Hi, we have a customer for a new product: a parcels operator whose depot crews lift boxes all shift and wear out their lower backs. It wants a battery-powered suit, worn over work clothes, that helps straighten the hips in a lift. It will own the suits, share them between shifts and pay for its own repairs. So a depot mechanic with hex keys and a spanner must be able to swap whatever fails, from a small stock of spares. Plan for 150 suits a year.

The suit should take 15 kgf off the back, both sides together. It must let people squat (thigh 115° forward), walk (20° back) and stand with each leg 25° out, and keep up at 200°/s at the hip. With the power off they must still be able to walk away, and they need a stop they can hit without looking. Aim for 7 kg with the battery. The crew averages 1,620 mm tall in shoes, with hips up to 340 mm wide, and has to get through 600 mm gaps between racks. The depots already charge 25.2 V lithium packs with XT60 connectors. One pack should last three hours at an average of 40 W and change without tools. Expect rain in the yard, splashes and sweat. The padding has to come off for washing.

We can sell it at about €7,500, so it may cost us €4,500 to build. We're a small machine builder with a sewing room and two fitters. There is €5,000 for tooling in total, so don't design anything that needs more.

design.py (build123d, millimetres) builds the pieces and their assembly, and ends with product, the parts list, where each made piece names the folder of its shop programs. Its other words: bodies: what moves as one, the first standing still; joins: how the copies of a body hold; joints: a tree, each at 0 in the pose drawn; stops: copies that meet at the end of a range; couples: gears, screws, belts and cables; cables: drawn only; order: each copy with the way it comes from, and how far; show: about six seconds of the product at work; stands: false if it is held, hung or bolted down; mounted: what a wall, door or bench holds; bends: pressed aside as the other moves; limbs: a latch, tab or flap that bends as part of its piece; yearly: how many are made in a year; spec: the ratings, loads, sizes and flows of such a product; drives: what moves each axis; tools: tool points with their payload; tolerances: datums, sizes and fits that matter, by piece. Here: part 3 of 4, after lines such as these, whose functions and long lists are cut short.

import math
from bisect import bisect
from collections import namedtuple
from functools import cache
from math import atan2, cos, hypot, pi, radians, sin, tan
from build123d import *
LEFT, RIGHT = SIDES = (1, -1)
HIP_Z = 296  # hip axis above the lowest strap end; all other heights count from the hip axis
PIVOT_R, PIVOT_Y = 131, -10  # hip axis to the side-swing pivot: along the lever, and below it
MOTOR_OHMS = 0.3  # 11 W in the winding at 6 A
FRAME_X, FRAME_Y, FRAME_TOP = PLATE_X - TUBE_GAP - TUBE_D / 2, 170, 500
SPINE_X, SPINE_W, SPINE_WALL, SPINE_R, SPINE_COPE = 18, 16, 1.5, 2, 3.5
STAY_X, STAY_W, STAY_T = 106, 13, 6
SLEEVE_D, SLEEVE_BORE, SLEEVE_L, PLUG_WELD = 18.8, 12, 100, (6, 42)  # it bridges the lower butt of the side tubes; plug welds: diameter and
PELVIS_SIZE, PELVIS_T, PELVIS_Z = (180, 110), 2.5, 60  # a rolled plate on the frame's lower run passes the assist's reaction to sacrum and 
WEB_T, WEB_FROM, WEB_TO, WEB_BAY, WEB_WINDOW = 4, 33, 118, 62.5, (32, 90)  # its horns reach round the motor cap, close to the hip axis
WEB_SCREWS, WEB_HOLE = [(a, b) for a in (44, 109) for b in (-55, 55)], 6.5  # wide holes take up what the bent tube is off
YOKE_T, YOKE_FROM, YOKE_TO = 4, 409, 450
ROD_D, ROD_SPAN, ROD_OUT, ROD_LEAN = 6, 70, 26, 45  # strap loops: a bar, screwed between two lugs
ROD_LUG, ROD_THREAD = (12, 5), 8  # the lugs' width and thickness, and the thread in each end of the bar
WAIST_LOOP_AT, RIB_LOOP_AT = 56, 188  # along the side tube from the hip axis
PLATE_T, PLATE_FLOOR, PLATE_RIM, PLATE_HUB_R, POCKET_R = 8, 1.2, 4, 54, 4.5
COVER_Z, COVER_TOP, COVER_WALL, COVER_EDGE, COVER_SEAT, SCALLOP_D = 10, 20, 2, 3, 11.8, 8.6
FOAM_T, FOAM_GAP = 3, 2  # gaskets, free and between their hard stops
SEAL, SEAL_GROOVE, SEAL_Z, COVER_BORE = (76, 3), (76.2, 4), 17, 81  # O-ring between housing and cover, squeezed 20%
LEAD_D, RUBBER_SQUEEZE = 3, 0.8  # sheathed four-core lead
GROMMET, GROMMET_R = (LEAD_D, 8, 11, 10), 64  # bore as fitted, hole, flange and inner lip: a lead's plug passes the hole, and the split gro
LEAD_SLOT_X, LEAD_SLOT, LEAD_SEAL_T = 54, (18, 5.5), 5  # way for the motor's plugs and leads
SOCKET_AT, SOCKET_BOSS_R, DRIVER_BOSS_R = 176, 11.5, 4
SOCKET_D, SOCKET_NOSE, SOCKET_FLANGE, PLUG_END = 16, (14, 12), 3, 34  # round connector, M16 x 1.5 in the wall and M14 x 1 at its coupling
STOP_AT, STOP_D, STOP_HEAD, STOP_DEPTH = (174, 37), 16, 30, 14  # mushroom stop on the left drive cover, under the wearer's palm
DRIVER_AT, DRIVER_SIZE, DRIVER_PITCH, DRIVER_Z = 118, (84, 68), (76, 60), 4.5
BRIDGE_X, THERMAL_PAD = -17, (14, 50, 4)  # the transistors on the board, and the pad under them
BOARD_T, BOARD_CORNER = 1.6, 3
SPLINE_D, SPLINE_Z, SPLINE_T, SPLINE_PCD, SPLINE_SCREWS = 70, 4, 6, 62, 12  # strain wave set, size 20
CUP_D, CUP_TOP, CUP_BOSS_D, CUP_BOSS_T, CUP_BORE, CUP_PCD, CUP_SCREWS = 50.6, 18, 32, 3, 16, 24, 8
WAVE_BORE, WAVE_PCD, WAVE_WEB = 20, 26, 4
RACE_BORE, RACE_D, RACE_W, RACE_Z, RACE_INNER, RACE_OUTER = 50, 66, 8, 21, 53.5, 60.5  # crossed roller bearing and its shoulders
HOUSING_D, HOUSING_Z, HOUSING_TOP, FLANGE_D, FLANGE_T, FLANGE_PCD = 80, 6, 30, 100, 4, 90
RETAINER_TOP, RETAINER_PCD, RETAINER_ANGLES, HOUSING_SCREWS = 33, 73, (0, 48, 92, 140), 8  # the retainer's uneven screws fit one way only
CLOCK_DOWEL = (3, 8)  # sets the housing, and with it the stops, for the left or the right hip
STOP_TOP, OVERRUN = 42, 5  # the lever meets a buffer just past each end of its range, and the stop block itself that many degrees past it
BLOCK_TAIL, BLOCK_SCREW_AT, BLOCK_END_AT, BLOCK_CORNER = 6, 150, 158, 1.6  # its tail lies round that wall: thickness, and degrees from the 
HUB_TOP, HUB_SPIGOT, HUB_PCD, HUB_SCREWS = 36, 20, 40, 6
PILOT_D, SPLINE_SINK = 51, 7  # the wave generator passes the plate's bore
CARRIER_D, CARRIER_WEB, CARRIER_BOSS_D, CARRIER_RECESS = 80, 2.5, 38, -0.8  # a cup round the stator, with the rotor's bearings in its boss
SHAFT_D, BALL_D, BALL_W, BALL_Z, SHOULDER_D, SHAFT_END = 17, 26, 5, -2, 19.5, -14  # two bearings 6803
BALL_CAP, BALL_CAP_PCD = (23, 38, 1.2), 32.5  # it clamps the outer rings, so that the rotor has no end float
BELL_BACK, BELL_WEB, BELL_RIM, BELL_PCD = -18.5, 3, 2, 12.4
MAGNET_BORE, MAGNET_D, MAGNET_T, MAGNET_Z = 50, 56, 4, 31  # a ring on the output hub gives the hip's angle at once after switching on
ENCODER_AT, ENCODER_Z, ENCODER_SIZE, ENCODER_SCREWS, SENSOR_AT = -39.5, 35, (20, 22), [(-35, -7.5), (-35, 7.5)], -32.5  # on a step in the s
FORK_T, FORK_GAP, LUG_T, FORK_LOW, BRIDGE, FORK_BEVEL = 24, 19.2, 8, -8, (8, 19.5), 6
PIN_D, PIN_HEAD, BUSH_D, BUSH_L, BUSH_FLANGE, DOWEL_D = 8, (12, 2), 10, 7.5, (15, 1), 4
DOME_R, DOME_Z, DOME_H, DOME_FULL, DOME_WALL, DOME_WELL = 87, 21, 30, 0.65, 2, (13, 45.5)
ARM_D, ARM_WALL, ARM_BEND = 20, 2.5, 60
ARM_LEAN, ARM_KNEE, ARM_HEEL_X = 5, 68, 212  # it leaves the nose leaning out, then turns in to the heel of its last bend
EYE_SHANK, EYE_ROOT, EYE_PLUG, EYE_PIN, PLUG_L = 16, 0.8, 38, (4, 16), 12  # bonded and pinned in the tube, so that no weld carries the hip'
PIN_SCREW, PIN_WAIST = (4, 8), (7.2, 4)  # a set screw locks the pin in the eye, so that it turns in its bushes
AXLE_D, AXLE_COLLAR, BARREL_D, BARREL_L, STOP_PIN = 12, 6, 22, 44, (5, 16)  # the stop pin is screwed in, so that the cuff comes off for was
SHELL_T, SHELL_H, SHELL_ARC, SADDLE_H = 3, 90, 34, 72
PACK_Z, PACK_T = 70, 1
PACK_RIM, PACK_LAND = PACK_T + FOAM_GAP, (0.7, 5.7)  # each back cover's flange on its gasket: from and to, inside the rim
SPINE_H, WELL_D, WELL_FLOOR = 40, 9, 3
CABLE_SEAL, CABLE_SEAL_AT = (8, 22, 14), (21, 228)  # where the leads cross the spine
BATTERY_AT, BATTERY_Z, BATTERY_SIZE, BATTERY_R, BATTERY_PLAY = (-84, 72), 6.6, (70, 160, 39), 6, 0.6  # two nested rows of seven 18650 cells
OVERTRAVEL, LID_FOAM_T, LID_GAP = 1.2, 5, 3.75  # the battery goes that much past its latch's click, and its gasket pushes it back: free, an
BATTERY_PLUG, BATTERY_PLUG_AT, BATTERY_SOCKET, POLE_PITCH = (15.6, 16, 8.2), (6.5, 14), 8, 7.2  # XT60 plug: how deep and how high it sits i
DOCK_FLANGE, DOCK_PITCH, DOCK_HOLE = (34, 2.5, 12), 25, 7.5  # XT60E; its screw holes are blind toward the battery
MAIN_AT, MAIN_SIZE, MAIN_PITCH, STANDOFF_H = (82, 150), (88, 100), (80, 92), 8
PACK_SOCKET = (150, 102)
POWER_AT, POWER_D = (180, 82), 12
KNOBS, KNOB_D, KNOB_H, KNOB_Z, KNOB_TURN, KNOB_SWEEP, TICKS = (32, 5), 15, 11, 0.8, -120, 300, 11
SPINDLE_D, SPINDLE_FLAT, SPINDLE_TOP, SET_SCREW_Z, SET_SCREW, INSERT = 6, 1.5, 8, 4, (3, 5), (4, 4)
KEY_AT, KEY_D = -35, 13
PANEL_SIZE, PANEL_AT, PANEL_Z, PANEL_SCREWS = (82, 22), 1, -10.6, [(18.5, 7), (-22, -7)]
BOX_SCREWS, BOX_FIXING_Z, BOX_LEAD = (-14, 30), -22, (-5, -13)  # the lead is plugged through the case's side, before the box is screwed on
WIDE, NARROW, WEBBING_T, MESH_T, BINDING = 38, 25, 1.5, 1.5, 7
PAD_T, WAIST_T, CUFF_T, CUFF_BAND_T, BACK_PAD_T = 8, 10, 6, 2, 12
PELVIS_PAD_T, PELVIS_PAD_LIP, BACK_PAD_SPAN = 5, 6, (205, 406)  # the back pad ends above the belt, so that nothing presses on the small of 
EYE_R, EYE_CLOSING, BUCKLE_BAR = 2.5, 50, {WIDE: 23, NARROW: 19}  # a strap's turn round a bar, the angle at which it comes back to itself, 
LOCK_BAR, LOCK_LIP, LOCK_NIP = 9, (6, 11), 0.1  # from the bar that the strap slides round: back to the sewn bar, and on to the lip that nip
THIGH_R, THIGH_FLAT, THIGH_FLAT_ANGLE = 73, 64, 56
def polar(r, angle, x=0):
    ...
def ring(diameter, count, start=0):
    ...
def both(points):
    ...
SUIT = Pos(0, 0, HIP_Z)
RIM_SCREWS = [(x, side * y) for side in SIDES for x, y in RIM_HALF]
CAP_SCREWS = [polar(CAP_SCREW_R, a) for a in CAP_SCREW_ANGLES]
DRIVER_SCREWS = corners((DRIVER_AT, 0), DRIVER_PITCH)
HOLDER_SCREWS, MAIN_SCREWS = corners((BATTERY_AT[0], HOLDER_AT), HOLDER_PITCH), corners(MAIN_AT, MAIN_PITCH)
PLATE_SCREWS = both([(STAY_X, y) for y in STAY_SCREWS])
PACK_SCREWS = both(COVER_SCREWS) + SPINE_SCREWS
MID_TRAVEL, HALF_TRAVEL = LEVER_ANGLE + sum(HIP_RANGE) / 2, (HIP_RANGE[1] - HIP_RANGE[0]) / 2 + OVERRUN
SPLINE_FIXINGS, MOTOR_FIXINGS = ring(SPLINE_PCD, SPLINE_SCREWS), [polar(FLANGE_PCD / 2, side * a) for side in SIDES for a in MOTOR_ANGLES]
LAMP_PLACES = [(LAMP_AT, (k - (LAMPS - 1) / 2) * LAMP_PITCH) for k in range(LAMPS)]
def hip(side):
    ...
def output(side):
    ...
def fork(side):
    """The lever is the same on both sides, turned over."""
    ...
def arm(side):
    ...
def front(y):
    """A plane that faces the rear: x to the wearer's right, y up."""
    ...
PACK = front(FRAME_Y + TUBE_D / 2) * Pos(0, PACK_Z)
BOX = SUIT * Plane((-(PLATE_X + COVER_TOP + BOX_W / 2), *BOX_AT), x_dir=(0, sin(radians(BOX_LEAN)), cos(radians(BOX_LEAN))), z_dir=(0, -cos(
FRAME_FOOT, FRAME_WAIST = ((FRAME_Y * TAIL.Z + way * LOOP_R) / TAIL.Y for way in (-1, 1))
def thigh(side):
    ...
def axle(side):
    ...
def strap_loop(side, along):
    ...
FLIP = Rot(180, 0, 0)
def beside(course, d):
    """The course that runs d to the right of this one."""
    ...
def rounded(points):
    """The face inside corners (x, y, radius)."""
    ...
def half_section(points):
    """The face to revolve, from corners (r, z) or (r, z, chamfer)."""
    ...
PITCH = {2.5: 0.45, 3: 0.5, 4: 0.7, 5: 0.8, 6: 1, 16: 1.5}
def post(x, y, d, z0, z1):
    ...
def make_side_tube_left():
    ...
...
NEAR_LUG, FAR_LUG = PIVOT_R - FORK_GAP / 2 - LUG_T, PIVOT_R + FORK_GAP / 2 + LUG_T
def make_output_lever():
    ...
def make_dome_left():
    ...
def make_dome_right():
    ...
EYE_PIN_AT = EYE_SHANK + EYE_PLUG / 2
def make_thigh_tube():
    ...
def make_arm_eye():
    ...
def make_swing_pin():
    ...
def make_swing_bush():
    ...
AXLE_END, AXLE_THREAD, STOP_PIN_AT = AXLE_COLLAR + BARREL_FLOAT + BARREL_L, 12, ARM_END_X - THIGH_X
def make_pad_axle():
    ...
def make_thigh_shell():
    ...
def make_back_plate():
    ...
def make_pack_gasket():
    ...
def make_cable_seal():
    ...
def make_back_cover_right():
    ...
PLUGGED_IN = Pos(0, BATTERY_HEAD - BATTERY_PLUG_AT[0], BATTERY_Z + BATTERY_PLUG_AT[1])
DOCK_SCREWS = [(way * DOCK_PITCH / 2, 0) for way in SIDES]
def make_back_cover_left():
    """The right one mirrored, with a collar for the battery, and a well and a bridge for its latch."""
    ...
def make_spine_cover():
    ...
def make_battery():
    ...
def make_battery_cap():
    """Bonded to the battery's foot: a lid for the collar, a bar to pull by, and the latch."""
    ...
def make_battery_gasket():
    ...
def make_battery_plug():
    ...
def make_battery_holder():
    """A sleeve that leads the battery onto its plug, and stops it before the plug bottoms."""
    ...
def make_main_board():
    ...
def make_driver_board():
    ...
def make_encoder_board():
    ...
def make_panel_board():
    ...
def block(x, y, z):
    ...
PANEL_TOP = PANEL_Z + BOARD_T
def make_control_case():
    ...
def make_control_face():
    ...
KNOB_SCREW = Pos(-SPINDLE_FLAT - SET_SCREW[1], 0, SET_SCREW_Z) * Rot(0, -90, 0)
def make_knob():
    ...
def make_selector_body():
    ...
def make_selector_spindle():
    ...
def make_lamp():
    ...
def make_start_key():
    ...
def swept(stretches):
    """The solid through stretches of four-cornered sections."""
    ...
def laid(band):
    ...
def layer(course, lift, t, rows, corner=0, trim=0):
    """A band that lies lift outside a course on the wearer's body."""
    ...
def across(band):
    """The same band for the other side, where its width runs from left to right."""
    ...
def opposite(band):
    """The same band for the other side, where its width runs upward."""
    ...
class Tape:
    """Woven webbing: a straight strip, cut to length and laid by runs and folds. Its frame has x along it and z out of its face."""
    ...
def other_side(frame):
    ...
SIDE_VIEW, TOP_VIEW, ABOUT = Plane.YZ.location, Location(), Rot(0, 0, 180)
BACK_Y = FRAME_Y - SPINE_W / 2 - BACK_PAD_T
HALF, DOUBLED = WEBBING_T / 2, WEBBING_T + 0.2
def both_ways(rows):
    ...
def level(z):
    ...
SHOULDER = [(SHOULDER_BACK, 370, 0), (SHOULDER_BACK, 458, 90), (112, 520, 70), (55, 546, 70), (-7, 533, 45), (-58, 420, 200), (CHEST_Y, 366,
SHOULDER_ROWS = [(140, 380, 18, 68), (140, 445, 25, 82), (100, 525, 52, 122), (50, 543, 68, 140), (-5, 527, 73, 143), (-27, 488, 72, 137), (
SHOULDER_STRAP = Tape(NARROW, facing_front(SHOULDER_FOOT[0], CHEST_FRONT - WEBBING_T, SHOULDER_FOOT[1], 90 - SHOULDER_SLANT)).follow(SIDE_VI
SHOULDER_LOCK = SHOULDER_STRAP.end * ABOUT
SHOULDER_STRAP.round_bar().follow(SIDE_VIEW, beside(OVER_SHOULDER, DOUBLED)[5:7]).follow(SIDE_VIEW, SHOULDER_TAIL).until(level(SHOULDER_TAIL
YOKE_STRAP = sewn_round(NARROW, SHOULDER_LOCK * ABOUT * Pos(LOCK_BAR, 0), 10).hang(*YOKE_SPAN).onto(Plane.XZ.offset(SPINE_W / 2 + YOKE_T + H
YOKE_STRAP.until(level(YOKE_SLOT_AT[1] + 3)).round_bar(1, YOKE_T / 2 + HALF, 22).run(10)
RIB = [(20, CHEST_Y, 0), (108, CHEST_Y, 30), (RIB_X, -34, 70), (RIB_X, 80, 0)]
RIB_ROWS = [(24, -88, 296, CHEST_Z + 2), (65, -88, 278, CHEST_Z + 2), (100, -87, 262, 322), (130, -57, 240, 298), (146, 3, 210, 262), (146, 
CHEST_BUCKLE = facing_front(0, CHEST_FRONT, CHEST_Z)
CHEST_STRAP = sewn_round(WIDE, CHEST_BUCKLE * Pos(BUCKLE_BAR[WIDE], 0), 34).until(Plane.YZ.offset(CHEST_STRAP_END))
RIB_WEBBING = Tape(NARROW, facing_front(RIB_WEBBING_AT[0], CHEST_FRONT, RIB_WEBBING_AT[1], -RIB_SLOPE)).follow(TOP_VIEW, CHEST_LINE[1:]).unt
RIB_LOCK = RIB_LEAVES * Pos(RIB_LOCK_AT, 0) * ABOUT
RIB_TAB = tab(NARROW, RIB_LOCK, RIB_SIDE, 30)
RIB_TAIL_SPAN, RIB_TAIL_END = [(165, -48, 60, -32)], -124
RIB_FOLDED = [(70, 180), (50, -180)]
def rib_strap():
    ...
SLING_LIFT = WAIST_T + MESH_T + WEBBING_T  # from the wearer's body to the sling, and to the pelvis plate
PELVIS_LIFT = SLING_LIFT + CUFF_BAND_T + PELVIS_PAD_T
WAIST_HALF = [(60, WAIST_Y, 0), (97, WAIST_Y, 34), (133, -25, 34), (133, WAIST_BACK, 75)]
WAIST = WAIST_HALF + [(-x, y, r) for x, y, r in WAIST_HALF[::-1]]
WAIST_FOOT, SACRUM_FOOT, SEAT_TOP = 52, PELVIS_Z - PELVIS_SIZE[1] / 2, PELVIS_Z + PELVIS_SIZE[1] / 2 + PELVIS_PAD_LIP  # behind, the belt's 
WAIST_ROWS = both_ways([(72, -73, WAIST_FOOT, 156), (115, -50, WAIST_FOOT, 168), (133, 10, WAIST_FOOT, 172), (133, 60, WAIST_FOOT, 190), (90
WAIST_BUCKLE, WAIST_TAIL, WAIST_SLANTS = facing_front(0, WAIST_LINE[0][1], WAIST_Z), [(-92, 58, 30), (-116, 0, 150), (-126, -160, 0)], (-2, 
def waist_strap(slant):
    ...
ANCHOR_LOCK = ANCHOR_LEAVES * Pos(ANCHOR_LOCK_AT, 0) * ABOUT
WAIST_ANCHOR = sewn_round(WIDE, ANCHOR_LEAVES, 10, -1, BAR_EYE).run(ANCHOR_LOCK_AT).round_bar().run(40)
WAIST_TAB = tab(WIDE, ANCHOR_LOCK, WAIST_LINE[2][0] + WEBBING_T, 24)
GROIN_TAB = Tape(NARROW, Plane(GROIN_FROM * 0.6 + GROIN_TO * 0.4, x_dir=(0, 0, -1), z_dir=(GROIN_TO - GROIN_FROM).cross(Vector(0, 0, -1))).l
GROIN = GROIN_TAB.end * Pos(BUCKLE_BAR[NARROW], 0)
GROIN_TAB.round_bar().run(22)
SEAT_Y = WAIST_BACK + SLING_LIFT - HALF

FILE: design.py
CROTCH_SPAN, LEG_TAIL_SPAN = [(32, -81, 22, 32), (53, -44, 48, 11), (26, -59, 43, -58)], [(30, 42, 26, -30), (21, -126, 8, -64), (91, 41, 51, 65)]
LEG_STRAP = Tape(NARROW, GROIN * Pos(BUCKLE_BAR[NARROW], 0)).hang(*CROTCH_SPAN).onto(Plane.XZ.offset(-SEAT_Y), 30).until(level(15)).reversed()
LEG_STRAP.round_bar().hang(*LEG_TAIL_SPAN).until(level(0.2 - HIP_Z))

# cuffs, seen from above, round the middle of the thigh: the strap is sewn to its buckle at the rear, and pulled through it at the front
CUFF_STEP = (360 - 2 * THIGH_FLAT_ANGLE) / 8

CUFF_CORNER = (THIGH_R - THIGH_FLAT * cos(radians(THIGH_FLAT_ANGLE))) / sin(radians(THIGH_FLAT_ANGLE))
CUFF = [(THIGH_FLAT, 0, 0), (THIGH_FLAT, CUFF_CORNER, 14), *((*polar(THIGH_R / cos(radians(CUFF_STEP)), THIGH_FLAT_ANGLE + CUFF_STEP * k), THIGH_R) for k in (1, 3, 5, 7)), (THIGH_FLAT, -CUFF_CORNER, 14), (THIGH_FLAT, 0, 0)]
CUFF_LINE = [(x, y + SHELL_T * (y > 1), r) for x, y, r in beside(CUFF, CUFF_T + CUFF_BAND_T + HALF)]  # its rear half passes behind the shell
CUFF_BUCKLE, CUFF_HEM = Plane((CUFF_LINE[0][0], 0, 0), x_dir=(0, 1, 0), z_dir=(1, 0, 0)).location, 19
CUFF_TAIL_SPAN, CUFF_TAIL_END = [(26, 62, 9, -28), (32, 57, 27, 45), (31, 54, 27, -23)], 11
CUFF_STRAP = Tape(WIDE, CUFF_BUCKLE * Pos(BUCKLE_BAR[WIDE], 0) * ABOUT).round_bar().follow(TOP_VIEW, beside(CUFF_LINE, DOUBLED)[1:3]).run(CUFF_HEM).reversed()
CUFF_STRAP.follow(TOP_VIEW, CUFF_LINE[1:]).until(Plane.XZ.offset(BUCKLE_BAR[WIDE])).round_bar().hang(*CUFF_TAIL_SPAN).run(CUFF_TAIL_END)


def round_thigh(rows):
    return [(*polar(THIGH_R, angle), low, high) for angle, low, high in rows]


def over_sacrum(lift, t, lip):
    """The pelvis plate, or a layer that stands that far out round it."""
    (width, high), (x, y, r) = (size / 2 + lip for size in PELVIS_SIZE), WAIST_HALF[-1]
    end = polar(r, 90 - math.degrees((width - x + r) / (r + lift)), x - r)
    return layer(WAIST, lift, t, both_ways([(end[0], y - r + end[1], PELVIS_Z - high, PELVIS_Z + high)]), 25 + lip)


LEFT_BANDS = {
    "shoulder_pad": (layer(SHOULDER, 0, PAD_T, SHOULDER_ROWS), across),
    "shoulder_sleeve": (layer(SHOULDER, PAD_T, MESH_T, SHOULDER_ROWS[:7]), across),
    "shoulder_mesh": (layer(SHOULDER, PAD_T, MESH_T, [(x, y, low + BINDING, high - BINDING) for x, y, low, high in SHOULDER_ROWS[6:]]), across),
    "rib_pad": (layer(RIB, 0, PAD_T, RIB_ROWS, 10), opposite),
    "rib_mesh": (layer(RIB, PAD_T, MESH_T, RIB_ROWS, 5, BINDING), opposite),
    "cuff_pad": (layer(CUFF, 0, CUFF_T, round_thigh([(52, -46, 46), (120, -48, 48), (190, -52, 62), (250, -56, 66), (285, -54, 56), (312, -46, 42)]), 20), opposite),
    "cuff_band": (layer(CUFF, CUFF_T, CUFF_BAND_T, round_thigh([(50, -34, 34), (190, -44, 40), (255, -50, 40), (318, -38, 26)]), 14), opposite),
}
BANDS = {
    **{f"{name}_left": band for name, (band, _) in LEFT_BANDS.items()},
    **{f"{name}_right": other(band) for name, (band, other) in LEFT_BANDS.items()},
    "waist_pad": layer(WAIST, 0, WAIST_T, WAIST_ROWS, 24),
    "waist_mesh": layer(WAIST, WAIST_T, MESH_T, WAIST_ROWS, 18, BINDING),
    "seat_sling": layer(WAIST, SLING_LIFT, CUFF_BAND_T, both_ways([(x, y, foot, SEAT_TOP) for x, y, foot in [(133, 70, 45), (110, 118, -5), (40, 138, -28)]]), 10),
    "pelvis_pad": over_sacrum(PELVIS_LIFT - PELVIS_PAD_T, PELVIS_PAD_T, PELVIS_PAD_LIP),
    "pelvis_plate": over_sacrum(PELVIS_LIFT, PELVIS_T, 0),
}
LEFT_TAPES = {"shoulder_strap": SHOULDER_STRAP, "yoke_strap": YOKE_STRAP, "rib_webbing": RIB_WEBBING, "leg_strap": LEG_STRAP, "cuff_strap": CUFF_STRAP}
TAPES = {
    **{f"{name}_left": tape for name, tape in LEFT_TAPES.items()},
    **{f"{name}_right": tape.mirrored() for name, tape in LEFT_TAPES.items()},
    "rib_strap_left": rib_strap().hang(*RIB_FOLDED).run(45), "rib_strap_right": rib_strap().hang(*RIB_TAIL_SPAN).until(level(RIB_TAIL_END)).mirrored(),
    "waist_strap_left": waist_strap(WAIST_SLANTS[0]), "waist_strap_right": waist_strap(WAIST_SLANTS[1]).mirrored(),
    "chest_strap": CHEST_STRAP, "rib_tab": RIB_TAB, "waist_anchor": WAIST_ANCHOR, "waist_tab": WAIST_TAB, "groin_tab": GROIN_TAB,
}


@cache
def make_band(name):
    """Each pad, facing and strap of the harness, and the plate that follows the belt."""
    return laid(BANDS[name]) if name in BANDS else swept(list(TAPES[name].sections()))


def make_back_pad():
    with BuildPart() as part:
        foot, top = BACK_PAD_SPAN
        extrude(rounded([(-86, foot, 25), (86, foot, 25), (76, top, 25), (-76, top, 25)]), BACK_PAD_T, dir=(0, 0, 1))
    return part.part


def ladder(width, back, bars):
    """Two cheeks from x = -back to the lip, the bars between them, and the lip, against which the loaded strand nips the tail."""
    under = DOUBLED + HALF - LOCK_NIP
    with BuildPart() as part:
        with BuildSketch(Plane.XY.offset(0.2 - HALF)), Locations(((LOCK_LIP[1] - back) / 2, 0)):
            RectangleRounded(LOCK_LIP[1] + back, width + 8, 2)
            Rectangle(LOCK_LIP[1] + back, width + 2, mode=Mode.SUBTRACT)
        extrude(amount=2 * EYE_R + 1)
        with Locations(*((x, 0, EYE_R) for x in bars)):
            Cylinder(EYE_R - HALF - 0.02, width + 4, rotation=(90, 0, 0))
        with BuildSketch(Plane.XZ):  # a thumb lifts it to let the strap out
            Polygon((LOCK_LIP[0], under), (LOCK_LIP[0] + 2, under), (LOCK_LIP[1], under + 1.2), (LOCK_LIP[1], 2 * EYE_R + 0.4), (LOCK_LIP[0], 2 * EYE_R + 0.4), align=None)
        extrude(amount=width / 2 + 2, both=True)
    return part.part


@cache
def make_buckle(width):
    bar, half, end = BUCKLE_BAR[width], width / 2 + 1, ladder(width, 8, [0])
    with BuildPart() as socket, Locations((0, 0, EYE_R)):
        Box(2 * bar - 9, 2 * half + 8, 9)
        fillet(socket.edges().filter_by(Axis.X), 3)
        with Locations((0, half + 8), (0, -half - 8)):  # finger scoops, where the prongs show
            Cylinder(width / 5 + 4, 10, mode=Mode.SUBTRACT)
        with Locations((bar - 9, 0, 4.5)):  # the parting of plug and socket
            Box(0.8, 2 * half + 8, 1.6, mode=Mode.SUBTRACT)
    with BuildPart() as part:
        add([socket.part, Pos(bar, 0) * end, ABOUT * Pos(bar, 0) * end])
    return part.part


@cache
def make_adjuster(width):
    return ladder(width, LOCK_BAR + 3, [0, -LOCK_BAR])


# ================================================================ standard parts
def hexagon(across_flats, z0, z1):
    return Solid.extrude(Face(Wire.make_polygon([(*polar(across_flats / math.sqrt(3), 60 * k), z0) for k in range(6)])), (0, 0, z1 - z0))


@cache
def make_screw(name):
    """ISO 4762 cap screws, ISO 7380 button screws, ISO 10642 countersunk screws and pan-head tapping screws, by their names."""
    kind, size = name.split()
    d, length = map(float, size.lstrip("M").split("x"))
    r = d / 2
    with BuildPart() as part:
        if kind == "ISO4762":
            head = {2.5: 4.5, 3: 5.5, 4: 7, 5: 8.5}[d] / 2
            outline, high = [(head, 0), (head, d, d / 10), (0, d)], d
        elif kind == "ISO7380":
            head, high = (1.9 * d / 2, 0.55 * d) if d < 6 else (5.25, 3.3)
            outline = [(head, 0), (head, 0.15 * high), (0.9 * head, 0.4 * high), (0.4 * head, high), (0, high)]
        elif kind == "ISO10642":
            outline, high = [(1.12 * d, 0), (0, 0)], 0
        else:
            head, high = 0.95 * d, 0.83 * d
            outline = [(head, 0), (head, 0.58 * high), (0.66 * head, high), (0, high)]
        tip = [(0.1 * d, -length), (r, 0.8 * d - length)] if kind == "TAPPING" else [(r, -length, 0.12 * d)]
        revolve(half_section([(0, -length), *tip, (r, 0 if high else -0.62 * d), *outline]), Axis.Z)
        add(hexagon(0.6 * d, 0.45 * (high or -d), high), mode=Mode.SUBTRACT)
    return part.part


def make_set_screw(d, length):
    with BuildPart() as part:
        revolve(half_section([(0, -length), (d / 2, -length, d / 6), (d / 2, 0, d / 12), (0, 0)]), Axis.Z)
        add(hexagon(d / 2, -2, 0), mode=Mode.SUBTRACT)
    return part.part


def make_insert(bore, d, length):
    return turned([(bore / 2, -length), (d / 2, -length, 0.2), (d / 2, 0), (bore / 2, 0)])


def make_nut(d, across_flats, high):
    with BuildPart() as part:
        add(hexagon(across_flats, 0, high))
        Hole(d / 2)
    return part.part


def turned(points):
    with BuildPart() as part:
        revolve(half_section(points), Axis.Z)
    return part.part


def make_dowel(d, length):
    return turned([(0, 0), (d / 2, 0, d / 10), (d / 2, length, d / 10), (0, length)])


def make_o_ring(bore, cord):
    with BuildPart() as part:
        Torus((bore + cord) / 2, cord / 2)
    return part.part


def make_grommet():
    """Its inner lip is a cone, so that a thumb pushes it through the hole."""
    bore, hole, flange, lip = (d / 2 for d in GROMMET)
    groove = hole + RUBBER_SQUEEZE / 2
    return turned([(bore, -1.5), (hole - 0.5, -1.5), (lip, -0.3), (lip, 0), (groove, 0), (groove, COVER_WALL), (flange, COVER_WALL), (flange, COVER_WALL + 1.5, 0.5), (bore, COVER_WALL + 1.5)])


def make_spring_pin(d, length):
    """ISO 8752 as fitted, its slot closed"""
    return turned([(d / 2 - 1, 0), (d / 2, 0, 0.4), (d / 2, length, 0.4), (d / 2 - 1, length)])


def make_socket():
    d, nose = SOCKET_NOSE
    with BuildPart() as part:
        add([post(0, 0, SOCKET_D, -PLATE_T, 0), hexagon(SOCKET_D + 3, 0, SOCKET_FLANGE), post(0, 0, d, 0, nose)])
        Hole(8 / 2)
    return part.part


def make_cable_plug():
    r, nose = SOCKET_NOSE[0] / 2, SOCKET_NOSE[1]
    return turned([(r, SOCKET_FLANGE + 2), (r + 2, SOCKET_FLANGE + 2, 0.5), (r + 2, nose + 4, 0.5), (r, nose + 4), (r, PLUG_END - 8), (4.5, PLUG_END), (3.5, PLUG_END), (3.5, nose), (r, nose)])


def make_push_switch(d, bezel, depth):
    return turned([(0, -depth), (d / 2 - 1, -depth), (d / 2 - 1, -10), (d / 2, -10), (d / 2, 0), (d / 2 + 1.5, 0), (d / 2 + 1.5, bezel, 1), (0, bezel)])


def make_stop_button():
    return turned([(0, 6), (STOP_D / 2 - 1, 6), (STOP_D / 2 - 1, 11), (STOP_HEAD / 2, 12), (STOP_HEAD / 2, 18, 2), (0, 20)])


# ================================================================ the suit
SCREWS = {"Bell screw": "ISO7380 M2.5x8", "Bearing screw": "ISO7380 M2.5x6", "Motor screw": "ISO4762 M3x8", "Spline screw": "ISO10642 M3x10", "Wave screw": "ISO7380 M3x8", "Cup screw": "ISO4762 M4x14",
          "Retainer screw": "ISO7380 M3x10", "Stop screw": "ISO7380 M3x20", "Block screw": "ISO7380 M3x12", "Housing screw": "ISO4762 M4x10", "Lever screw": "ISO7380 M5x16", "Dome screw": "ISO4762 M4x10", "Cap screw": "TAPPING 2.9x16",
          "Encoder screw": "ISO7380 M2.5x6", "Board screw": "ISO7380 M3x6", "Rim screw": "ISO4762 M4x14", "Frame screw": "ISO4762 M5x12", "Axle screw": "ISO7380 M6x12", "Plate screw": "ISO7380 M5x8",
          "Cover screw": "ISO7380 M4x6", "Dock screw": "TAPPING 2.9x9.5", "Box screw": "TAPPING 2.9x9.5", "Panel screw": "TAPPING 2.2x9.5", "Bar screw": "ISO7380 M3x12"}


def at(frames, places, z, shape, turn=Rot(0, 0, 0)):
    """A copy of the shape at each place, in each of the frames."""
    return [frame * Pos(x, y, z) * turn * shape for frame in frames for x, y in places]


def screws(name, frames, places, z, turn=Rot(0, 0, 0)):
    return at(frames, places, z, make_screw(SCREWS[name]), turn)


HIPS, OUTPUTS, FORKS, ARMS, AXLES, MIDDLE = *([place(side) for side in SIDES] for place in (hip, output, fork, arm, axle)), [(0, 0)]
RETAINERS = [hip(side) * Rot(0, 0, -side * MID_TRAVEL) for side in SIDES]
EYES = [frame * Rot(90 - ARM_LEAN, 0, 0) for frame in ARMS]
ALONG_X, ALONG_Y = Rot(0, 90, 0), Rot(-90, 0, 0)
BAY, STOP_BUTTON = PACK * Pos(BATTERY_AT[0], 0), hip(LEFT) * Pos(*STOP_AT, COVER_TOP)
HIP_SOCKETS, PACK_SOCKETS = [frame * Pos(SOCKET_AT, 0) * FLIP for frame in HIPS], [PACK * Pos(-side * PACK_SOCKET[0], PACK_SOCKET[1]) * FLIP for side in SIDES]
FLOOR_HOLES, WALL_HOLES = ([(x, y) for x, y in RETAINER_HOLES if (x < STOP_APEX[0]) == on_wall] for on_wall in (False, True))
BALL_RINGS = {"inner": (SHAFT_D, 19.9), "outer": (20.4, BALL_D)}
BLOCK_SCREWS = [frame * radial(way * BLOCK_SCREW_AT, BLOCK_Z) for frame in RETAINERS for way in SIDES]
STRAP_LOOPS = [strap_loop(side, along) for side in SIDES for along in (WAIST_LOOP_AT, RIB_LOOP_AT)]
BAR_ENDS = [frame * Pos(way * (ROD_SPAN + ROD_LUG[1]) / 2, 0, ROD_OUT) * Rot(0, way * 90, 0) for frame in STRAP_LOOPS for way in SIDES]


def at_stops(z):
    return [frame * Rot(0, 0, way * HALF_TRAVEL) * Pos(0, 0, z) * Rot(0 if way > 0 else 180, 0, 0) for frame in RETAINERS for way in SIDES]


def sided(side):
    """A piece that is cut alike for both sides is turned over for the right."""
    return Rot(0, 0 if side == LEFT else 180, 0)


def pair(frame, shape):
    """A fitting of the harness on the left, and its like on the right."""
    return [SUIT * frame * shape, SUIT * other_side(frame) * shape]


def pair_of(name):
    return pair(TAPES[name].start, TAPES[name].start.inverse() * make_band(name))


if __name__ == "__main__":
    spine, stay, web, lug, plate, gasket, cap = make_spine_tube(), make_back_stay(), make_hip_web(), make_strap_lug(), make_hip_plate(), make_cover_gasket(), make_motor_cap()
    bush, socket, driver, eye_end, thigh_tube, shell = make_swing_bush(), make_socket(), make_driver_board(), make_arm_eye(), make_thigh_tube(), make_thigh_shell()
    knob_places, ball_levels = [(x, 0) for x in KNOBS], [frame * Pos(0, 0, BALL_Z - BALL_W * k) for frame in HIPS for k in (1, 2)]
    assembly = Compound(children=[
        SUIT * make_side_tube_left(),  # Side tube left-1
        SUIT * make_side_tube_right(),  # Side tube right-1
        SUIT * Pos(-SLEEVE_L / 2, FRAME_Y, FRAME_FOOT) * ALONG_X * make_frame_sleeve(),  # Frame sleeve-1
        SUIT * make_band("pelvis_plate"),  # Pelvis plate-1
        *[SUIT * Pos(side * SPINE_X, FRAME_Y, (FRAME_TOP + FRAME_FOOT) / 2) * Rot(0, 90, 0) * spine for side in SIDES],  # Spine tube
        *[PACK * Pos(-side * STAY_X, 0, -STAY_T / 2) * sided(-side) * stay for side in SIDES],  # Back stay
        *at(HIPS, MIDDLE, -WEB_T, web),  # Hip web
        front(FRAME_Y - SPINE_W / 2 - YOKE_T) * Pos(0, YOKE_FROM) * make_shoulder_yoke(),  # Shoulder yoke-1
        *at(STRAP_LOOPS, [(way * ROD_SPAN / 2, 0) for way in SIDES], 0, lug),  # Strap lug
        *at(STRAP_LOOPS, MIDDLE, ROD_OUT, make_strap_bar(), ALONG_X),  # Strap bar
        *screws("Bar screw", BAR_ENDS, MIDDLE, 0),  # Bar screw

        *at(HIPS, MIDDLE, 0, plate),  # Hip plate
        *at(HIPS, MIDDLE, (PLATE_T + COVER_Z - FOAM_T) / 2, gasket),  # Cover gasket
        *at(HIPS, MIDDLE, -(FOAM_GAP + FOAM_T) / 2, make_cap_gasket()),  # Cap gasket
        *at(HIPS, MIDDLE, SEAL_Z, make_o_ring(*SEAL)),  # Housing seal
        *at(RETAINERS, [(-GROMMET_R, 0)], COVER_TOP - COVER_WALL, make_grommet()) + at([hip(RIGHT)], [on_cover(*BOX_LEAD)], COVER_TOP - COVER_WALL, make_grommet()),  # Lead grommet
        hip(LEFT) * make_drive_cover_left(),  # Drive cover left-1
        hip(RIGHT) * make_drive_cover_right(),  # Drive cover right-1
        *at(HIPS, MIDDLE, 0, cap),  # Motor cap
        *at(HIPS, MIDDLE, 0, make_hip_pad()),  # Hip pad
        *screws("Rim screw", HIPS, RIM_SCREWS, COVER_SEAT),  # Rim screw
        *screws("Cap screw", HIPS, CAP_SCREWS, PLATE_T),  # Cap screw
        *at(HIPS, WEB_SCREWS, -WEB_T - 1, race(5.3, 10, 1)),  # Frame washer
        *screws("Frame screw", HIPS, WEB_SCREWS, -WEB_T - 1, FLIP),  # Frame screw
        *at(HIP_SOCKETS, MIDDLE, 0, socket),  # Hip socket
        *at(HIP_SOCKETS + PACK_SOCKETS, MIDDLE, 0, make_cable_plug()),  # Cable plug
        STOP_BUTTON * make_push_switch(STOP_D, 6, STOP_DEPTH),  # Stop switch-1
        STOP_BUTTON * make_stop_button(),  # Stop button-1
        STOP_BUTTON * Pos(0, 0, -COVER_WALL) * FLIP * make_nut(STOP_D, 18, 3),  # Stop nut-1

        *at(HIPS, MIDDLE, 0, make_stator_carrier()),  # Stator carrier
        *at(HIPS, MIDDLE, 0, make_stator()),  # Stator
        *at(HIPS, MIDDLE, 0, make_rotor()),  # Rotor
        *at(HIPS, MIDDLE, 0, make_rotor_bell()),  # Rotor bell
        *at(HIPS, MIDDLE, 0, make_rotor_shaft()),  # Rotor shaft
        *at(ball_levels, MIDDLE, 0, race(*BALL_RINGS["inner"], BALL_W)),  # Rotor bearing inner ring
        *at(ball_levels, MIDDLE, 0, race(*BALL_RINGS["outer"], BALL_W)),  # Rotor bearing outer ring
        *at(HIPS, MIDDLE, BALLS_END - BALL_CAP[2], make_bearing_cap()),  # Bearing cap
        *screws("Bearing screw", HIPS, BALL_CAP_SCREWS, BALLS_END - BALL_CAP[2], FLIP),  # Bearing screw
        *screws("Motor screw", HIPS, MOTOR_FIXINGS, -CARRIER_WEB, FLIP),  # Motor screw
        *at(HIPS, [(LEAD_SLOT_X, 0)], 0, make_lead_seal()),  # Lead seal
        *screws("Bell screw", HIPS, ring(BELL_PCD, 3), BELL_BACK, FLIP),  # Bell screw
        *at(OUTPUTS, MIDDLE, MAGNET_Z, race(MAGNET_BORE, MAGNET_D, MAGNET_T)),  # Encoder magnet
        *at(RETAINERS, [(ENCODER_AT, 0)], ENCODER_Z, make_encoder_board()),  # Encoder board
        *screws("Encoder screw", RETAINERS, ENCODER_SCREWS, ENCODER_Z + BOARD_T),  # Encoder screw
        *at(HIPS, [(DRIVER_AT, 0)], DRIVER_Z, driver),  # Driver board
        *at(HIPS, [(DRIVER_AT + BRIDGE_X, 0)], (PLATE_FLOOR + DRIVER_Z - THERMAL_PAD[2]) / 2, block(*THERMAL_PAD)),  # Thermal pad
        *screws("Board screw", HIPS, DRIVER_SCREWS, DRIVER_Z + BOARD_T) + screws("Board screw", [PACK], MAIN_SCREWS, STANDOFF_H + BOARD_T),  # Board screw

        *at(HIPS, MIDDLE, SPLINE_Z, make_circular_spline()),  # Circular spline
        *at(HIPS, MIDDLE, SPLINE_Z, make_wave_generator()),  # Wave generator
        *at(OUTPUTS, MIDDLE, 0, make_flexspline()),  # Flexspline
        *screws("Spline screw", HIPS, SPLINE_FIXINGS, SPLINE_SINK / 2 - 1.12 * 3, FLIP),  # Spline screw
        *screws("Wave screw", HIPS, ring(WAVE_PCD, 4), SPLINE_Z + WAVE_WEB),  # Wave screw
        *screws("Cup screw", OUTPUTS, ring(CUP_PCD, CUP_SCREWS), CUP_TOP - CUP_BOSS_T, FLIP),  # Cup screw
        *at(RETAINERS, MIDDLE, 0, make_bearing_housing()),  # Bearing housing
        *at(RETAINERS, [CLOCK_AT], FLANGE_TOP - CLOCK_DOWEL[1], make_dowel(*CLOCK_DOWEL)),  # Housing dowel
        *screws("Housing screw", HIPS, ring(FLANGE_PCD, HOUSING_SCREWS), FLANGE_TOP),  # Housing screw
        *at(HIPS, MIDDLE, RACE_Z, race(57.3, RACE_D, RACE_W)),  # Output bearing outer ring
        *at(OUTPUTS, MIDDLE, RACE_Z, race(RACE_BORE, 57.2, RACE_W)),  # Output bearing inner ring
        *at(RETAINERS, MIDDLE, 0, make_outer_retainer()),  # Outer retainer
        *at(OUTPUTS, MIDDLE, 0, make_inner_retainer()),  # Inner retainer
        *at(OUTPUTS, MIDDLE, 0, make_output_hub()),  # Output hub
        *screws("Retainer screw", RETAINERS, FLOOR_HOLES, RETAINER_TOP),  # Retainer screw
        *screws("Stop screw", RETAINERS, WALL_HOLES, STOP_TOP),  # Stop screw
        *at(at_stops(BLOCK_Z), MIDDLE, 0, make_stop_block()),  # Stop block
        *at(at_stops((RETAINER_TOP + STOP_TOP) / 2), MIDDLE, (RETAINER_TOP - STOP_TOP) / 2, make_stop_buffer()),  # Stop buffer
        *screws("Block screw", BLOCK_SCREWS, MIDDLE, HOUSING_D / 2 + BLOCK_TAIL),  # Block screw

        *at(FORKS, MIDDLE, 0, make_output_lever()),  # Output lever
        *screws("Lever screw", OUTPUTS, LEVER_SCREWS, LEVER_TOP),  # Lever screw
        *at(OUTPUTS, [DOWEL_AT], HUB_TOP - DOWEL_DEPTH, make_dowel(DOWEL_D, 16)),  # Lever dowel
        output(LEFT) * make_dome_left(),  # Dome left-1
        output(RIGHT) * make_dome_right(),  # Dome right-1
        *screws("Dome screw", OUTPUTS, MIDDLE, DOME_WELL[1]),  # Dome screw
        *[frame * Pos(PIVOT_R - way * FORK_GAP / 2, PIVOT_Y) * Rot(0, way * 90, 0) * bush for frame in FORKS for way in SIDES],  # Swing bush
        *at(FORKS, [(FAR_LUG, PIVOT_Y)], 0, make_swing_pin(), ALONG_X),  # Swing pin
        *at(EYES, MIDDLE, 0, eye_end),  # Arm eye
        *at(EYES, [(0, -PIN_WAIST[0] / 2 - PIN_SCREW[1])], 0, make_set_screw(*PIN_SCREW), Rot(90, 0, 0)),  # Pin screw
        *at(EYES, [(0, 0.2 - ARM_D / 2)], EYE_PIN_AT, make_spring_pin(*EYE_PIN), ALONG_Y),  # Eye pin
        *at(ARMS, MIDDLE, 0, thigh_tube),  # Thigh tube
        *at(AXLES, MIDDLE, 0, make_pad_axle()),  # Pad axle

        *at(AXLES, [(BARREL_D / 2 - 0.4, 0)], STOP_PIN_AT, make_set_screw(*STOP_PIN), ALONG_X),  # Stop pin
        *at(AXLES, MIDDLE, AXLE_END, race(6.4, 18, 1.6)),  # Axle washer
        *screws("Axle screw", AXLES, MIDDLE, AXLE_END + 1.6),  # Axle screw
        *[thigh(side) * shell for side in SIDES],  # Thigh shell

        PACK * make_back_plate(),  # Back plate-1
        PACK * make_back_cover_left(),  # Back cover left-1
        PACK * make_back_cover_right(),  # Back cover right-1
        PACK * make_spine_cover(),  # Spine cover-1
        *[PACK * Pos(0, 0, (PACK_T + PACK_RIM) / 2) * sided(-side) * Pos(0, 0, -FOAM_T / 2) * make_pack_gasket() for side in SIDES],  # Pack gasket
        *at([PACK], both([CABLE_SEAL_AT])[::-1], PACK_RIM, make_cable_seal()),  # Cable seal
        *at([PACK], PLATE_SCREWS, PACK_T, race(5.3, 10, 1)),  # Plate washer
        *screws("Plate screw", [PACK], PLATE_SCREWS, PACK_T + 1),  # Plate screw
        *at([PACK], PACK_SCREWS + HOLDER_SCREWS, 0, turned([(2, -0.9), (2.7, -0.9), (2.7, 0), (3.95, 0), (3.95, 2), (2, 2)]), FLIP),  # Clinch nut
        *screws("Cover screw", [PACK], PACK_SCREWS + HOLDER_SCREWS, PACK_T + WELL_FLOOR),  # Cover screw
        *at([PACK], MAIN_SCREWS, 0, race(3, 4.2, STANDOFF_H)),  # Standoff
        PACK * Pos(*MAIN_AT, STANDOFF_H) * make_main_board(),  # Main board-1
        BAY * make_battery(),  # Battery-1
        BAY * make_battery_cap(),  # Battery cap-1
        BAY * Pos(0, -LID_GAP, BATTERY_Z + BATTERY_SIZE[2] / 2) * ALONG_Y * make_battery_gasket(),  # Battery gasket-1
        BAY * make_battery_holder(),  # Battery holder-1
        BAY * PLUGGED_IN * make_battery_plug(),  # Battery plug-1
        *screws("Dock screw", [BAY * PLUGGED_IN * ALONG_Y], DOCK_SCREWS, BATTERY_PLUG[1] + DOCK_FLANGE[1]),  # Dock screw
        *at(PACK_SOCKETS, MIDDLE, 0, socket),  # Pack socket
        *at(PACK_SOCKETS, MIDDLE, -PACK_T, make_nut(SOCKET_D, 20, 4), FLIP),  # Lock nut
        PACK * Pos(*POWER_AT) * FLIP * make_push_switch(POWER_D, 4, 20),  # Power switch-1
        PACK * Pos(*POWER_AT) * turned([(0, -10), (POWER_D / 2, -10, 1.5), (POWER_D / 2, -4), (0, -4)]),  # Power button-1
        PACK * Pos(*POWER_AT, PACK_T) * make_nut(POWER_D, 14, 3),  # Switch nut-1

        BOX * make_control_case(),  # Control case-1
        BOX * make_control_face(),  # Control face-1
        BOX * Pos(PANEL_AT, 0, PANEL_Z) * make_panel_board(),  # Panel board-1
        *at([BOX], knob_places, PANEL_TOP, make_selector_body()),  # Selector body
        *at([BOX], knob_places, PANEL_TOP, make_selector_spindle(), Rot(0, 0, KNOB_TURN)),  # Selector spindle
        *at([BOX], knob_places, KNOB_Z, make_knob(), Rot(0, 0, KNOB_TURN)),  # Knob
        *at([BOX], knob_places, KNOB_Z, make_insert(SET_SCREW[0], *INSERT), Rot(0, 0, KNOB_TURN) * KNOB_SCREW),  # Knob insert
        *at([BOX], knob_places, KNOB_Z, make_set_screw(*SET_SCREW), Rot(0, 0, KNOB_TURN) * KNOB_SCREW),  # Knob screw
        *at([BOX], LAMP_PLACES, PANEL_TOP, make_lamp()),  # Charge lamp
        BOX * Pos(KEY_AT, 0, PANEL_TOP) * make_start_key(),  # Start key-1
        *screws("Panel screw", [BOX], PANEL_SCREWS, PANEL_Z - 2, FLIP),  # Panel screw
        *screws("Box screw", [hip(RIGHT)], [on_cover(x, BOX_FIXING_Z) for x in BOX_SCREWS], COVER_TOP + WELL_FLOOR),  # Box screw

        front(BACK_Y) * make_back_pad(),  # Back pad-1
        SUIT * make_band("pelvis_pad"),  # Pelvis pad-1
        SUIT * make_band("waist_pad"),  # Waist pad-1
        SUIT * make_band("waist_mesh"),  # Waist mesh-1
        SUIT * make_band("seat_sling"),  # Seat sling-1
        SUIT * SIDE_VIEW * make_band("shoulder_pad_left"),  # Shoulder pad left-1
        SUIT * SIDE_VIEW * make_band("shoulder_pad_right"),  # Shoulder pad right-1
        SUIT * SIDE_VIEW * make_band("shoulder_sleeve_left"),  # Shoulder sleeve left-1
        SUIT * SIDE_VIEW * make_band("shoulder_sleeve_right"),  # Shoulder sleeve right-1
        SUIT * SIDE_VIEW * make_band("shoulder_mesh_left"),  # Shoulder mesh left-1
        SUIT * SIDE_VIEW * make_band("shoulder_mesh_right"),  # Shoulder mesh right-1
        SUIT * make_band("shoulder_strap_left"),  # Shoulder strap left-1
        SUIT * make_band("shoulder_strap_right"),  # Shoulder strap right-1
        SUIT * make_band("yoke_strap_left"),  # Yoke strap left-1
        SUIT * make_band("yoke_strap_right"),  # Yoke strap right-1
        SUIT * make_band("rib_pad_left"),  # Rib pad left-1
        SUIT * make_band("rib_pad_right"),  # Rib pad right-1
        SUIT * make_band("rib_mesh_left"),  # Rib mesh left-1
        SUIT * make_band("rib_mesh_right"),  # Rib mesh right-1
        SUIT * make_band("rib_webbing_left"),  # Rib webbing left-1
        SUIT * make_band("rib_webbing_right"),  # Rib webbing right-1
        SUIT * make_band("rib_strap_left"),  # Rib strap left-1
        SUIT * make_band("rib_strap_right"),  # Rib strap right-1
        *pair_of("rib_tab"),  # Rib tab
        *pair_of("chest_strap"),  # Chest strap
        SUIT * make_band("waist_strap_left"),  # Waist strap left-1
        SUIT * make_band("waist_strap_right"),  # Waist strap right-1
        *pair_of("waist_anchor"),  # Waist anchor
        *pair_of("waist_tab"),  # Waist tab
        *pair_of("groin_tab"),  # Groin tab
        SUIT * make_band("leg_strap_left"),  # Leg strap left-1
        SUIT * make_band("leg_strap_right"),  # Leg strap right-1
        thigh(LEFT) * make_band("cuff_pad_left"),  # Cuff pad left-1
        thigh(RIGHT) * make_band("cuff_pad_right"),  # Cuff pad right-1
        thigh(LEFT) * make_band("cuff_band_left"),  # Cuff band left-1
        thigh(RIGHT) * make_band("cuff_band_right"),  # Cuff band right-1
        thigh(LEFT) * make_band("cuff_strap_left"),  # Cuff strap left-1
        thigh(RIGHT) * make_band("cuff_strap_right"),  # Cuff strap right-1
        *at([SUIT * CHEST_BUCKLE, SUIT * WAIST_BUCKLE, thigh(LEFT) * CUFF_BUCKLE, thigh(RIGHT) * other_side(CUFF_BUCKLE)], MIDDLE, 0, make_buckle(WIDE)),  # Wide buckle
        *pair(GROIN, make_buckle(NARROW)),  # Narrow buckle
        *pair(ANCHOR_LOCK, make_adjuster(WIDE)),  # Wide adjuster
        *pair(SHOULDER_LOCK, make_adjuster(NARROW)) + pair(RIB_LOCK, make_adjuster(NARROW)),  # Narrow adjuster
    ])

# ================================================================ product
GREEN, PURPLE, BLACK, NAVY = "#6fb31c paint", "#7468d4 paint", "#17161c paint", "#1d2150 fabric"
AL, AL_BENT, AL_HARD, AL_SHEET, STAINLESS = "aluminium 6061-T6", "aluminium 6061-T4", "aluminium 7075-T6", "aluminium 5052-H32", "stainless steel 303"


def made(material, finish, *names):
    return {name: {"folder": name.lower().replace(" ", "_"), "material": material, "finish": finish} for name in names}


def bought(name, material, finish, grams, **more):
    return {"bought": name, "material": material, "finish": finish, "grams": grams, **more}


def thread(male, d, pitch, z0, z1, place=(0, 0)):
    return [{"male": male, "d": d, "pitch": pitch, "from": [*place, z0], "to": [*place, z1]}]


def bands_named(*words):
    return [name.replace("_", " ").capitalize() for name in (*BANDS, *TAPES) if any(word in name for word in words)]


MOTOR = f"frameless inner-rotor brushless motor 76 x 17 with Hall sensors and winding thermistor, 24 V, {MOTOR_OHMS} ohm, 0.6 N m rated at 6 A, 0.9 N m peak at 9 A, 2200 rpm"
REDUCER = "flat strain wave reducer set, size 20, 50:1, 24 N m mean (17 at 2000 rpm), 39 N m repeated peak, 69 N m momentary peak"
RACE = "slim crossed roller bearing 50 x 66 x 8, sealed"
SELECTOR = "potentiometer 9 mm, 10k linear, 300 degrees between its end stops, 11 detents, 6 mm flatted spindle, 20 V"
STOP = "mushroom emergency stop button 16 mm, head 30, twist to release, two normally closed contacts with positive opening on a keyed plug, sealed, 30 V 1 A"
POWER = "latching push switch 12 mm, sealed, 30 V 1 A"
CONNECTOR = "round M16 connector, keyed and sealed, 2 power contacts 12 A and 8 signal contacts, 60 V"
PIECES = {
    **made(AL_BENT, GREEN, "Side tube left", "Side tube right", "Thigh tube"),
    **made(AL, GREEN, "Spine tube", "Back stay", "Hip web", "Shoulder yoke", "Pelvis plate", "Frame sleeve", "Pad axle", "Strap lug"),
    **made(AL_HARD, GREEN, "Arm eye"),
    **made(AL, "#7a6cc8 anodised aluminium", "Hip plate"),
    **made(AL_HARD, "#7a6cc8 anodised aluminium", "Strap bar"),
    **made(AL_SHEET, "#3d3590 paint", "Back plate"),
    **made(AL, "aluminium", "Stator carrier", "Rotor bell", "Bearing housing", "Outer retainer"),
    **made(AL_HARD, "aluminium", "Inner retainer", "Output hub", "Output lever", "Stop block"),
    **made(STAINLESS, "stainless steel", "Rotor shaft"),
    **made("stainless steel 304", "stainless steel", "Bearing cap"),
    **made("stainless steel 420", "stainless steel", "Swing pin"),
    **made("PA12", PURPLE, "Dome left", "Dome right", "Back cover left", "Back cover right"),
    **made("PA12", "#4a3ca8 paint", "Motor cap"),
    **made("PA12", BLACK, "Drive cover left", "Drive cover right", "Spine cover"),
    **made("PA12", "black plastic", "Thigh shell", "Battery holder", "Battery cap"),
    **made("PA12", "#e0c81e paint", "Control case"),
    **made("PA12", "#cfd4da paint", "Control face"),
    **made("PA12", "white plastic", "Knob"),
    **made("foam", "black rubber", "Cover gasket", "Cap gasket", "Pack gasket", "Battery gasket"),  # closed-cell EPDM sponge
    **made("TPU", "black rubber", "Stop buffer"),  # polyurethane, 55 Shore D
    **made("FR4", "green", "Main board", "Driver board", "Encoder board", "Panel board"),
    **made("foam", "#15151a fabric", "Back pad", *bands_named("pad")),
    **made("fabric", NAVY, *bands_named("mesh")),
    **made("fabric", "#1c1c1e fabric", *bands_named("strap", "anchor", "tab", "band", "sleeve", "sling", "webbing")),
    **{name: {"bought": size} for name, size in SCREWS.items()},
    **{name: {"bought": SCREWS[name], "finish": "stainless steel"} for name in ("Rim screw", "Dome screw", "Bar screw")},
    "Stator": bought(MOTOR, "electrical steel M270-35A", "copper", 160), "Rotor": bought(MOTOR, "steel C45", "blackened steel", 46),
    "Circular spline": bought(REDUCER, "steel C45", "steel", 65, threads=[hole for place in ring(SPLINE_PCD, SPLINE_SCREWS) for hole in thread(False, 3, PITCH[3], 0, SPLINE_T, place)]),
    "Flexspline": bought(REDUCER, "steel C45", "steel", 22), "Wave generator": bought(REDUCER, "steel C45", "steel", 43),
    "Output bearing outer ring": bought(RACE, "bearing steel 100Cr6", "steel", 48), "Output bearing inner ring": bought(RACE, "bearing steel 100Cr6", "steel", 36),
    "Rotor bearing inner ring": {"bought": "BEARING 6803"}, "Rotor bearing outer ring": {"bought": "BEARING 6803"},
    "Encoder magnet": bought("neodymium ring magnet 56 x 50 x 4, magnetised across", "steel C45", "nickel", 15),
    "Lever dowel": {"bought": "ISO2338 4x16"}, "Housing dowel": {"bought": "ISO2338 3x8"}, "Pin screw": {"bought": "ISO4026 M4x8"}, "Stop pin": {"bought": "ISO4026 M5x16"},
    "Plate washer": {"bought": "ISO7089 M5"}, "Frame washer": {"bought": "ISO7089 M5"}, "Housing seal": {"bought": "ORING 76x3"}, "Knob screw": {"bought": "ISO4026 M3x5"}, "Knob insert": {"bought": "INSERT M3x4"},
    "Clinch nut": {"bought": "CLINCH M4"}, "Standoff": {"bought": "STANDOFF M3x8"},
    **{name: bought(f"panel socket of a {CONNECTOR}", "zinc", "nickel", 12, threads=thread(True, SOCKET_D, PITCH[SOCKET_D], -PLATE_T, 0) + thread(True, SOCKET_NOSE[0], 1, SOCKET_FLANGE, SOCKET_NOSE[1]))
       for name in ("Hip socket", "Pack socket")},
    "Cable plug": bought(f"cable plug of a {CONNECTOR}", "PA6", "black plastic", 12, threads=thread(False, SOCKET_NOSE[0], 1, SOCKET_FLANGE + 2, SOCKET_NOSE[1])),
    "Lock nut": bought("lock nut M16 x 1.5", "PA6", "black plastic", 1.5, threads=thread(False, SOCKET_D, PITCH[SOCKET_D], 0, 4)),
    "Stop switch": bought(STOP, "PA6", "black plastic", 9, threads=thread(True, STOP_D, 1, -10, 0)), "Stop button": bought(STOP, "PA6", "#d01828 plastic", 4),
    "Stop nut": bought("panel nut M16 x 1", "PA6", "black plastic", 0.5, threads=thread(False, STOP_D, 1, 0, 3)),
    "Power switch": bought(POWER, "PA6", "black plastic", 6, threads=thread(True, POWER_D, 1, -10, 0)), "Power button": bought(POWER, "PA6", "#d01828 plastic", 1),
    "Switch nut": bought("panel nut M12 x 1", "brass C360", "nickel", 1.4, threads=thread(False, POWER_D, 1, 0, 3)),
    "Eye pin": bought("slotted spring pin ISO 8752 - 4 x 16", "spring steel", "blackened steel", 1),
    "Lead grommet": bought("split sealing grommet with strain relief for a 3 mm cable (bore 2.4 when free), for an 8 mm hole in a 2 mm wall", "rubber EPDM", "black rubber", 0.4, flexible=True),
    "Lead seal": bought("split rubber cable insert for a slot 18 x 5.5, four ways", "rubber EPDM", "black rubber", 0.5),
    "Cable seal": bought("split rubber cable insert 22 x 14 x 8, six ways", "rubber EPDM", "black rubber", 2.5),
    "Hip pad": bought("washable foam disc 84 x 3 on hook-and-loop tape 3 thick, its hook side self-adhesive", "foam", "#15151a fabric", 6),
    "Battery plug": bought("XT60E panel plug, 30 A", "PA6", "#e8c020 plastic", 6),
    "Axle washer": bought("large washer ISO 7093 - 6", "stainless steel 304", "stainless steel", 2.8),
    "Swing bush": bought("flanged plain bearing of fibre-filled polymer 8 x 10 x 7.5, flange 15 x 1, 80 MPa", "PA6-GF30", "dark grey plastic", 0.5),
    "Thermal pad": bought("thermal gap pad 14 x 50 x 4, 3 W/mK", "silicone", "grey rubber", 6),
    "Battery": bought("lithium-ion battery pack 7S2P of 3.5 Ah cells, 25.2 V 7 Ah, with protection board, thermistor, 20 A fuse and XT60 socket with a lead-in", "PC-ABS V0", "#2a55a8 plastic", 750),
    "Selector body": bought(SELECTOR, "PBT-GF30", "black plastic", 2), "Selector spindle": bought(SELECTOR, "zinc", "zinc", 2),
    "Charge lamp": bought("LED 3 mm green on a spacer, 2 V 10 mA", "PC", "#5cff7a plastic", 0.2),
    "Start key": bought("tactile switch 6 x 6 with orange cap, 12 V 50 mA", "PBT-GF30", "#f5a040 plastic", 1),
    "Wide buckle": bought("double-adjusting side-release buckle for 38 mm webbing", "acetal (POM)", "black plastic", 18),
    "Narrow buckle": bought("double-adjusting side-release buckle for 25 mm webbing", "acetal (POM)", "black plastic", 9),
    "Wide adjuster": bought("ladder lock for 38 mm webbing", "acetal (POM)", "black plastic", 4), "Narrow adjuster": bought("ladder lock for 25 mm webbing", "acetal (POM)", "black plastic", 3),
}
NAMES = {LEFT: "left", RIGHT: "right"}


def one(name, side):
    """The copy of a piece on that side."""
    return f"{name} {NAMES[side]}-1" if f"{name} {NAMES[side]}" in PIECES else some(name, 1, side)[0]


def some(name, count, side=LEFT, before=0):
    """The copies of a piece of which each side has count."""
    return [f"{name}-{before + count * (side == RIGHT) + k + 1}" for k in range(count)]


def put(copies, way, travel=40, **more):
    return {"put": [copies] if isinstance(copies, str) else copies, "from": list(way), "travel": travel, **more}


def first(copies):
    return {"put": [copies] if isinstance(copies, str) else copies}


def threaded(*copies):
    """Straps are threaded, and pads and facings are laid round the wearer's form"""
    return [{"put": [copy], "in_place": "threaded"} for copy in copies]


def along_strap(fitting, webbing):
    return {"put": [fitting], "along": webbing}


def point(frame, x=0, y=0, z=0):
    return list((frame * Pos(x, y, z)).position)


REAR, UPWARD = Vector(0, 1, 0), Vector(0, 0, 1)
BODIES, JOINS, JOINTS, STOPS, COUPLES, DRIVES, TOOLS = {"trunk": []}, [], [], [], [], [], []
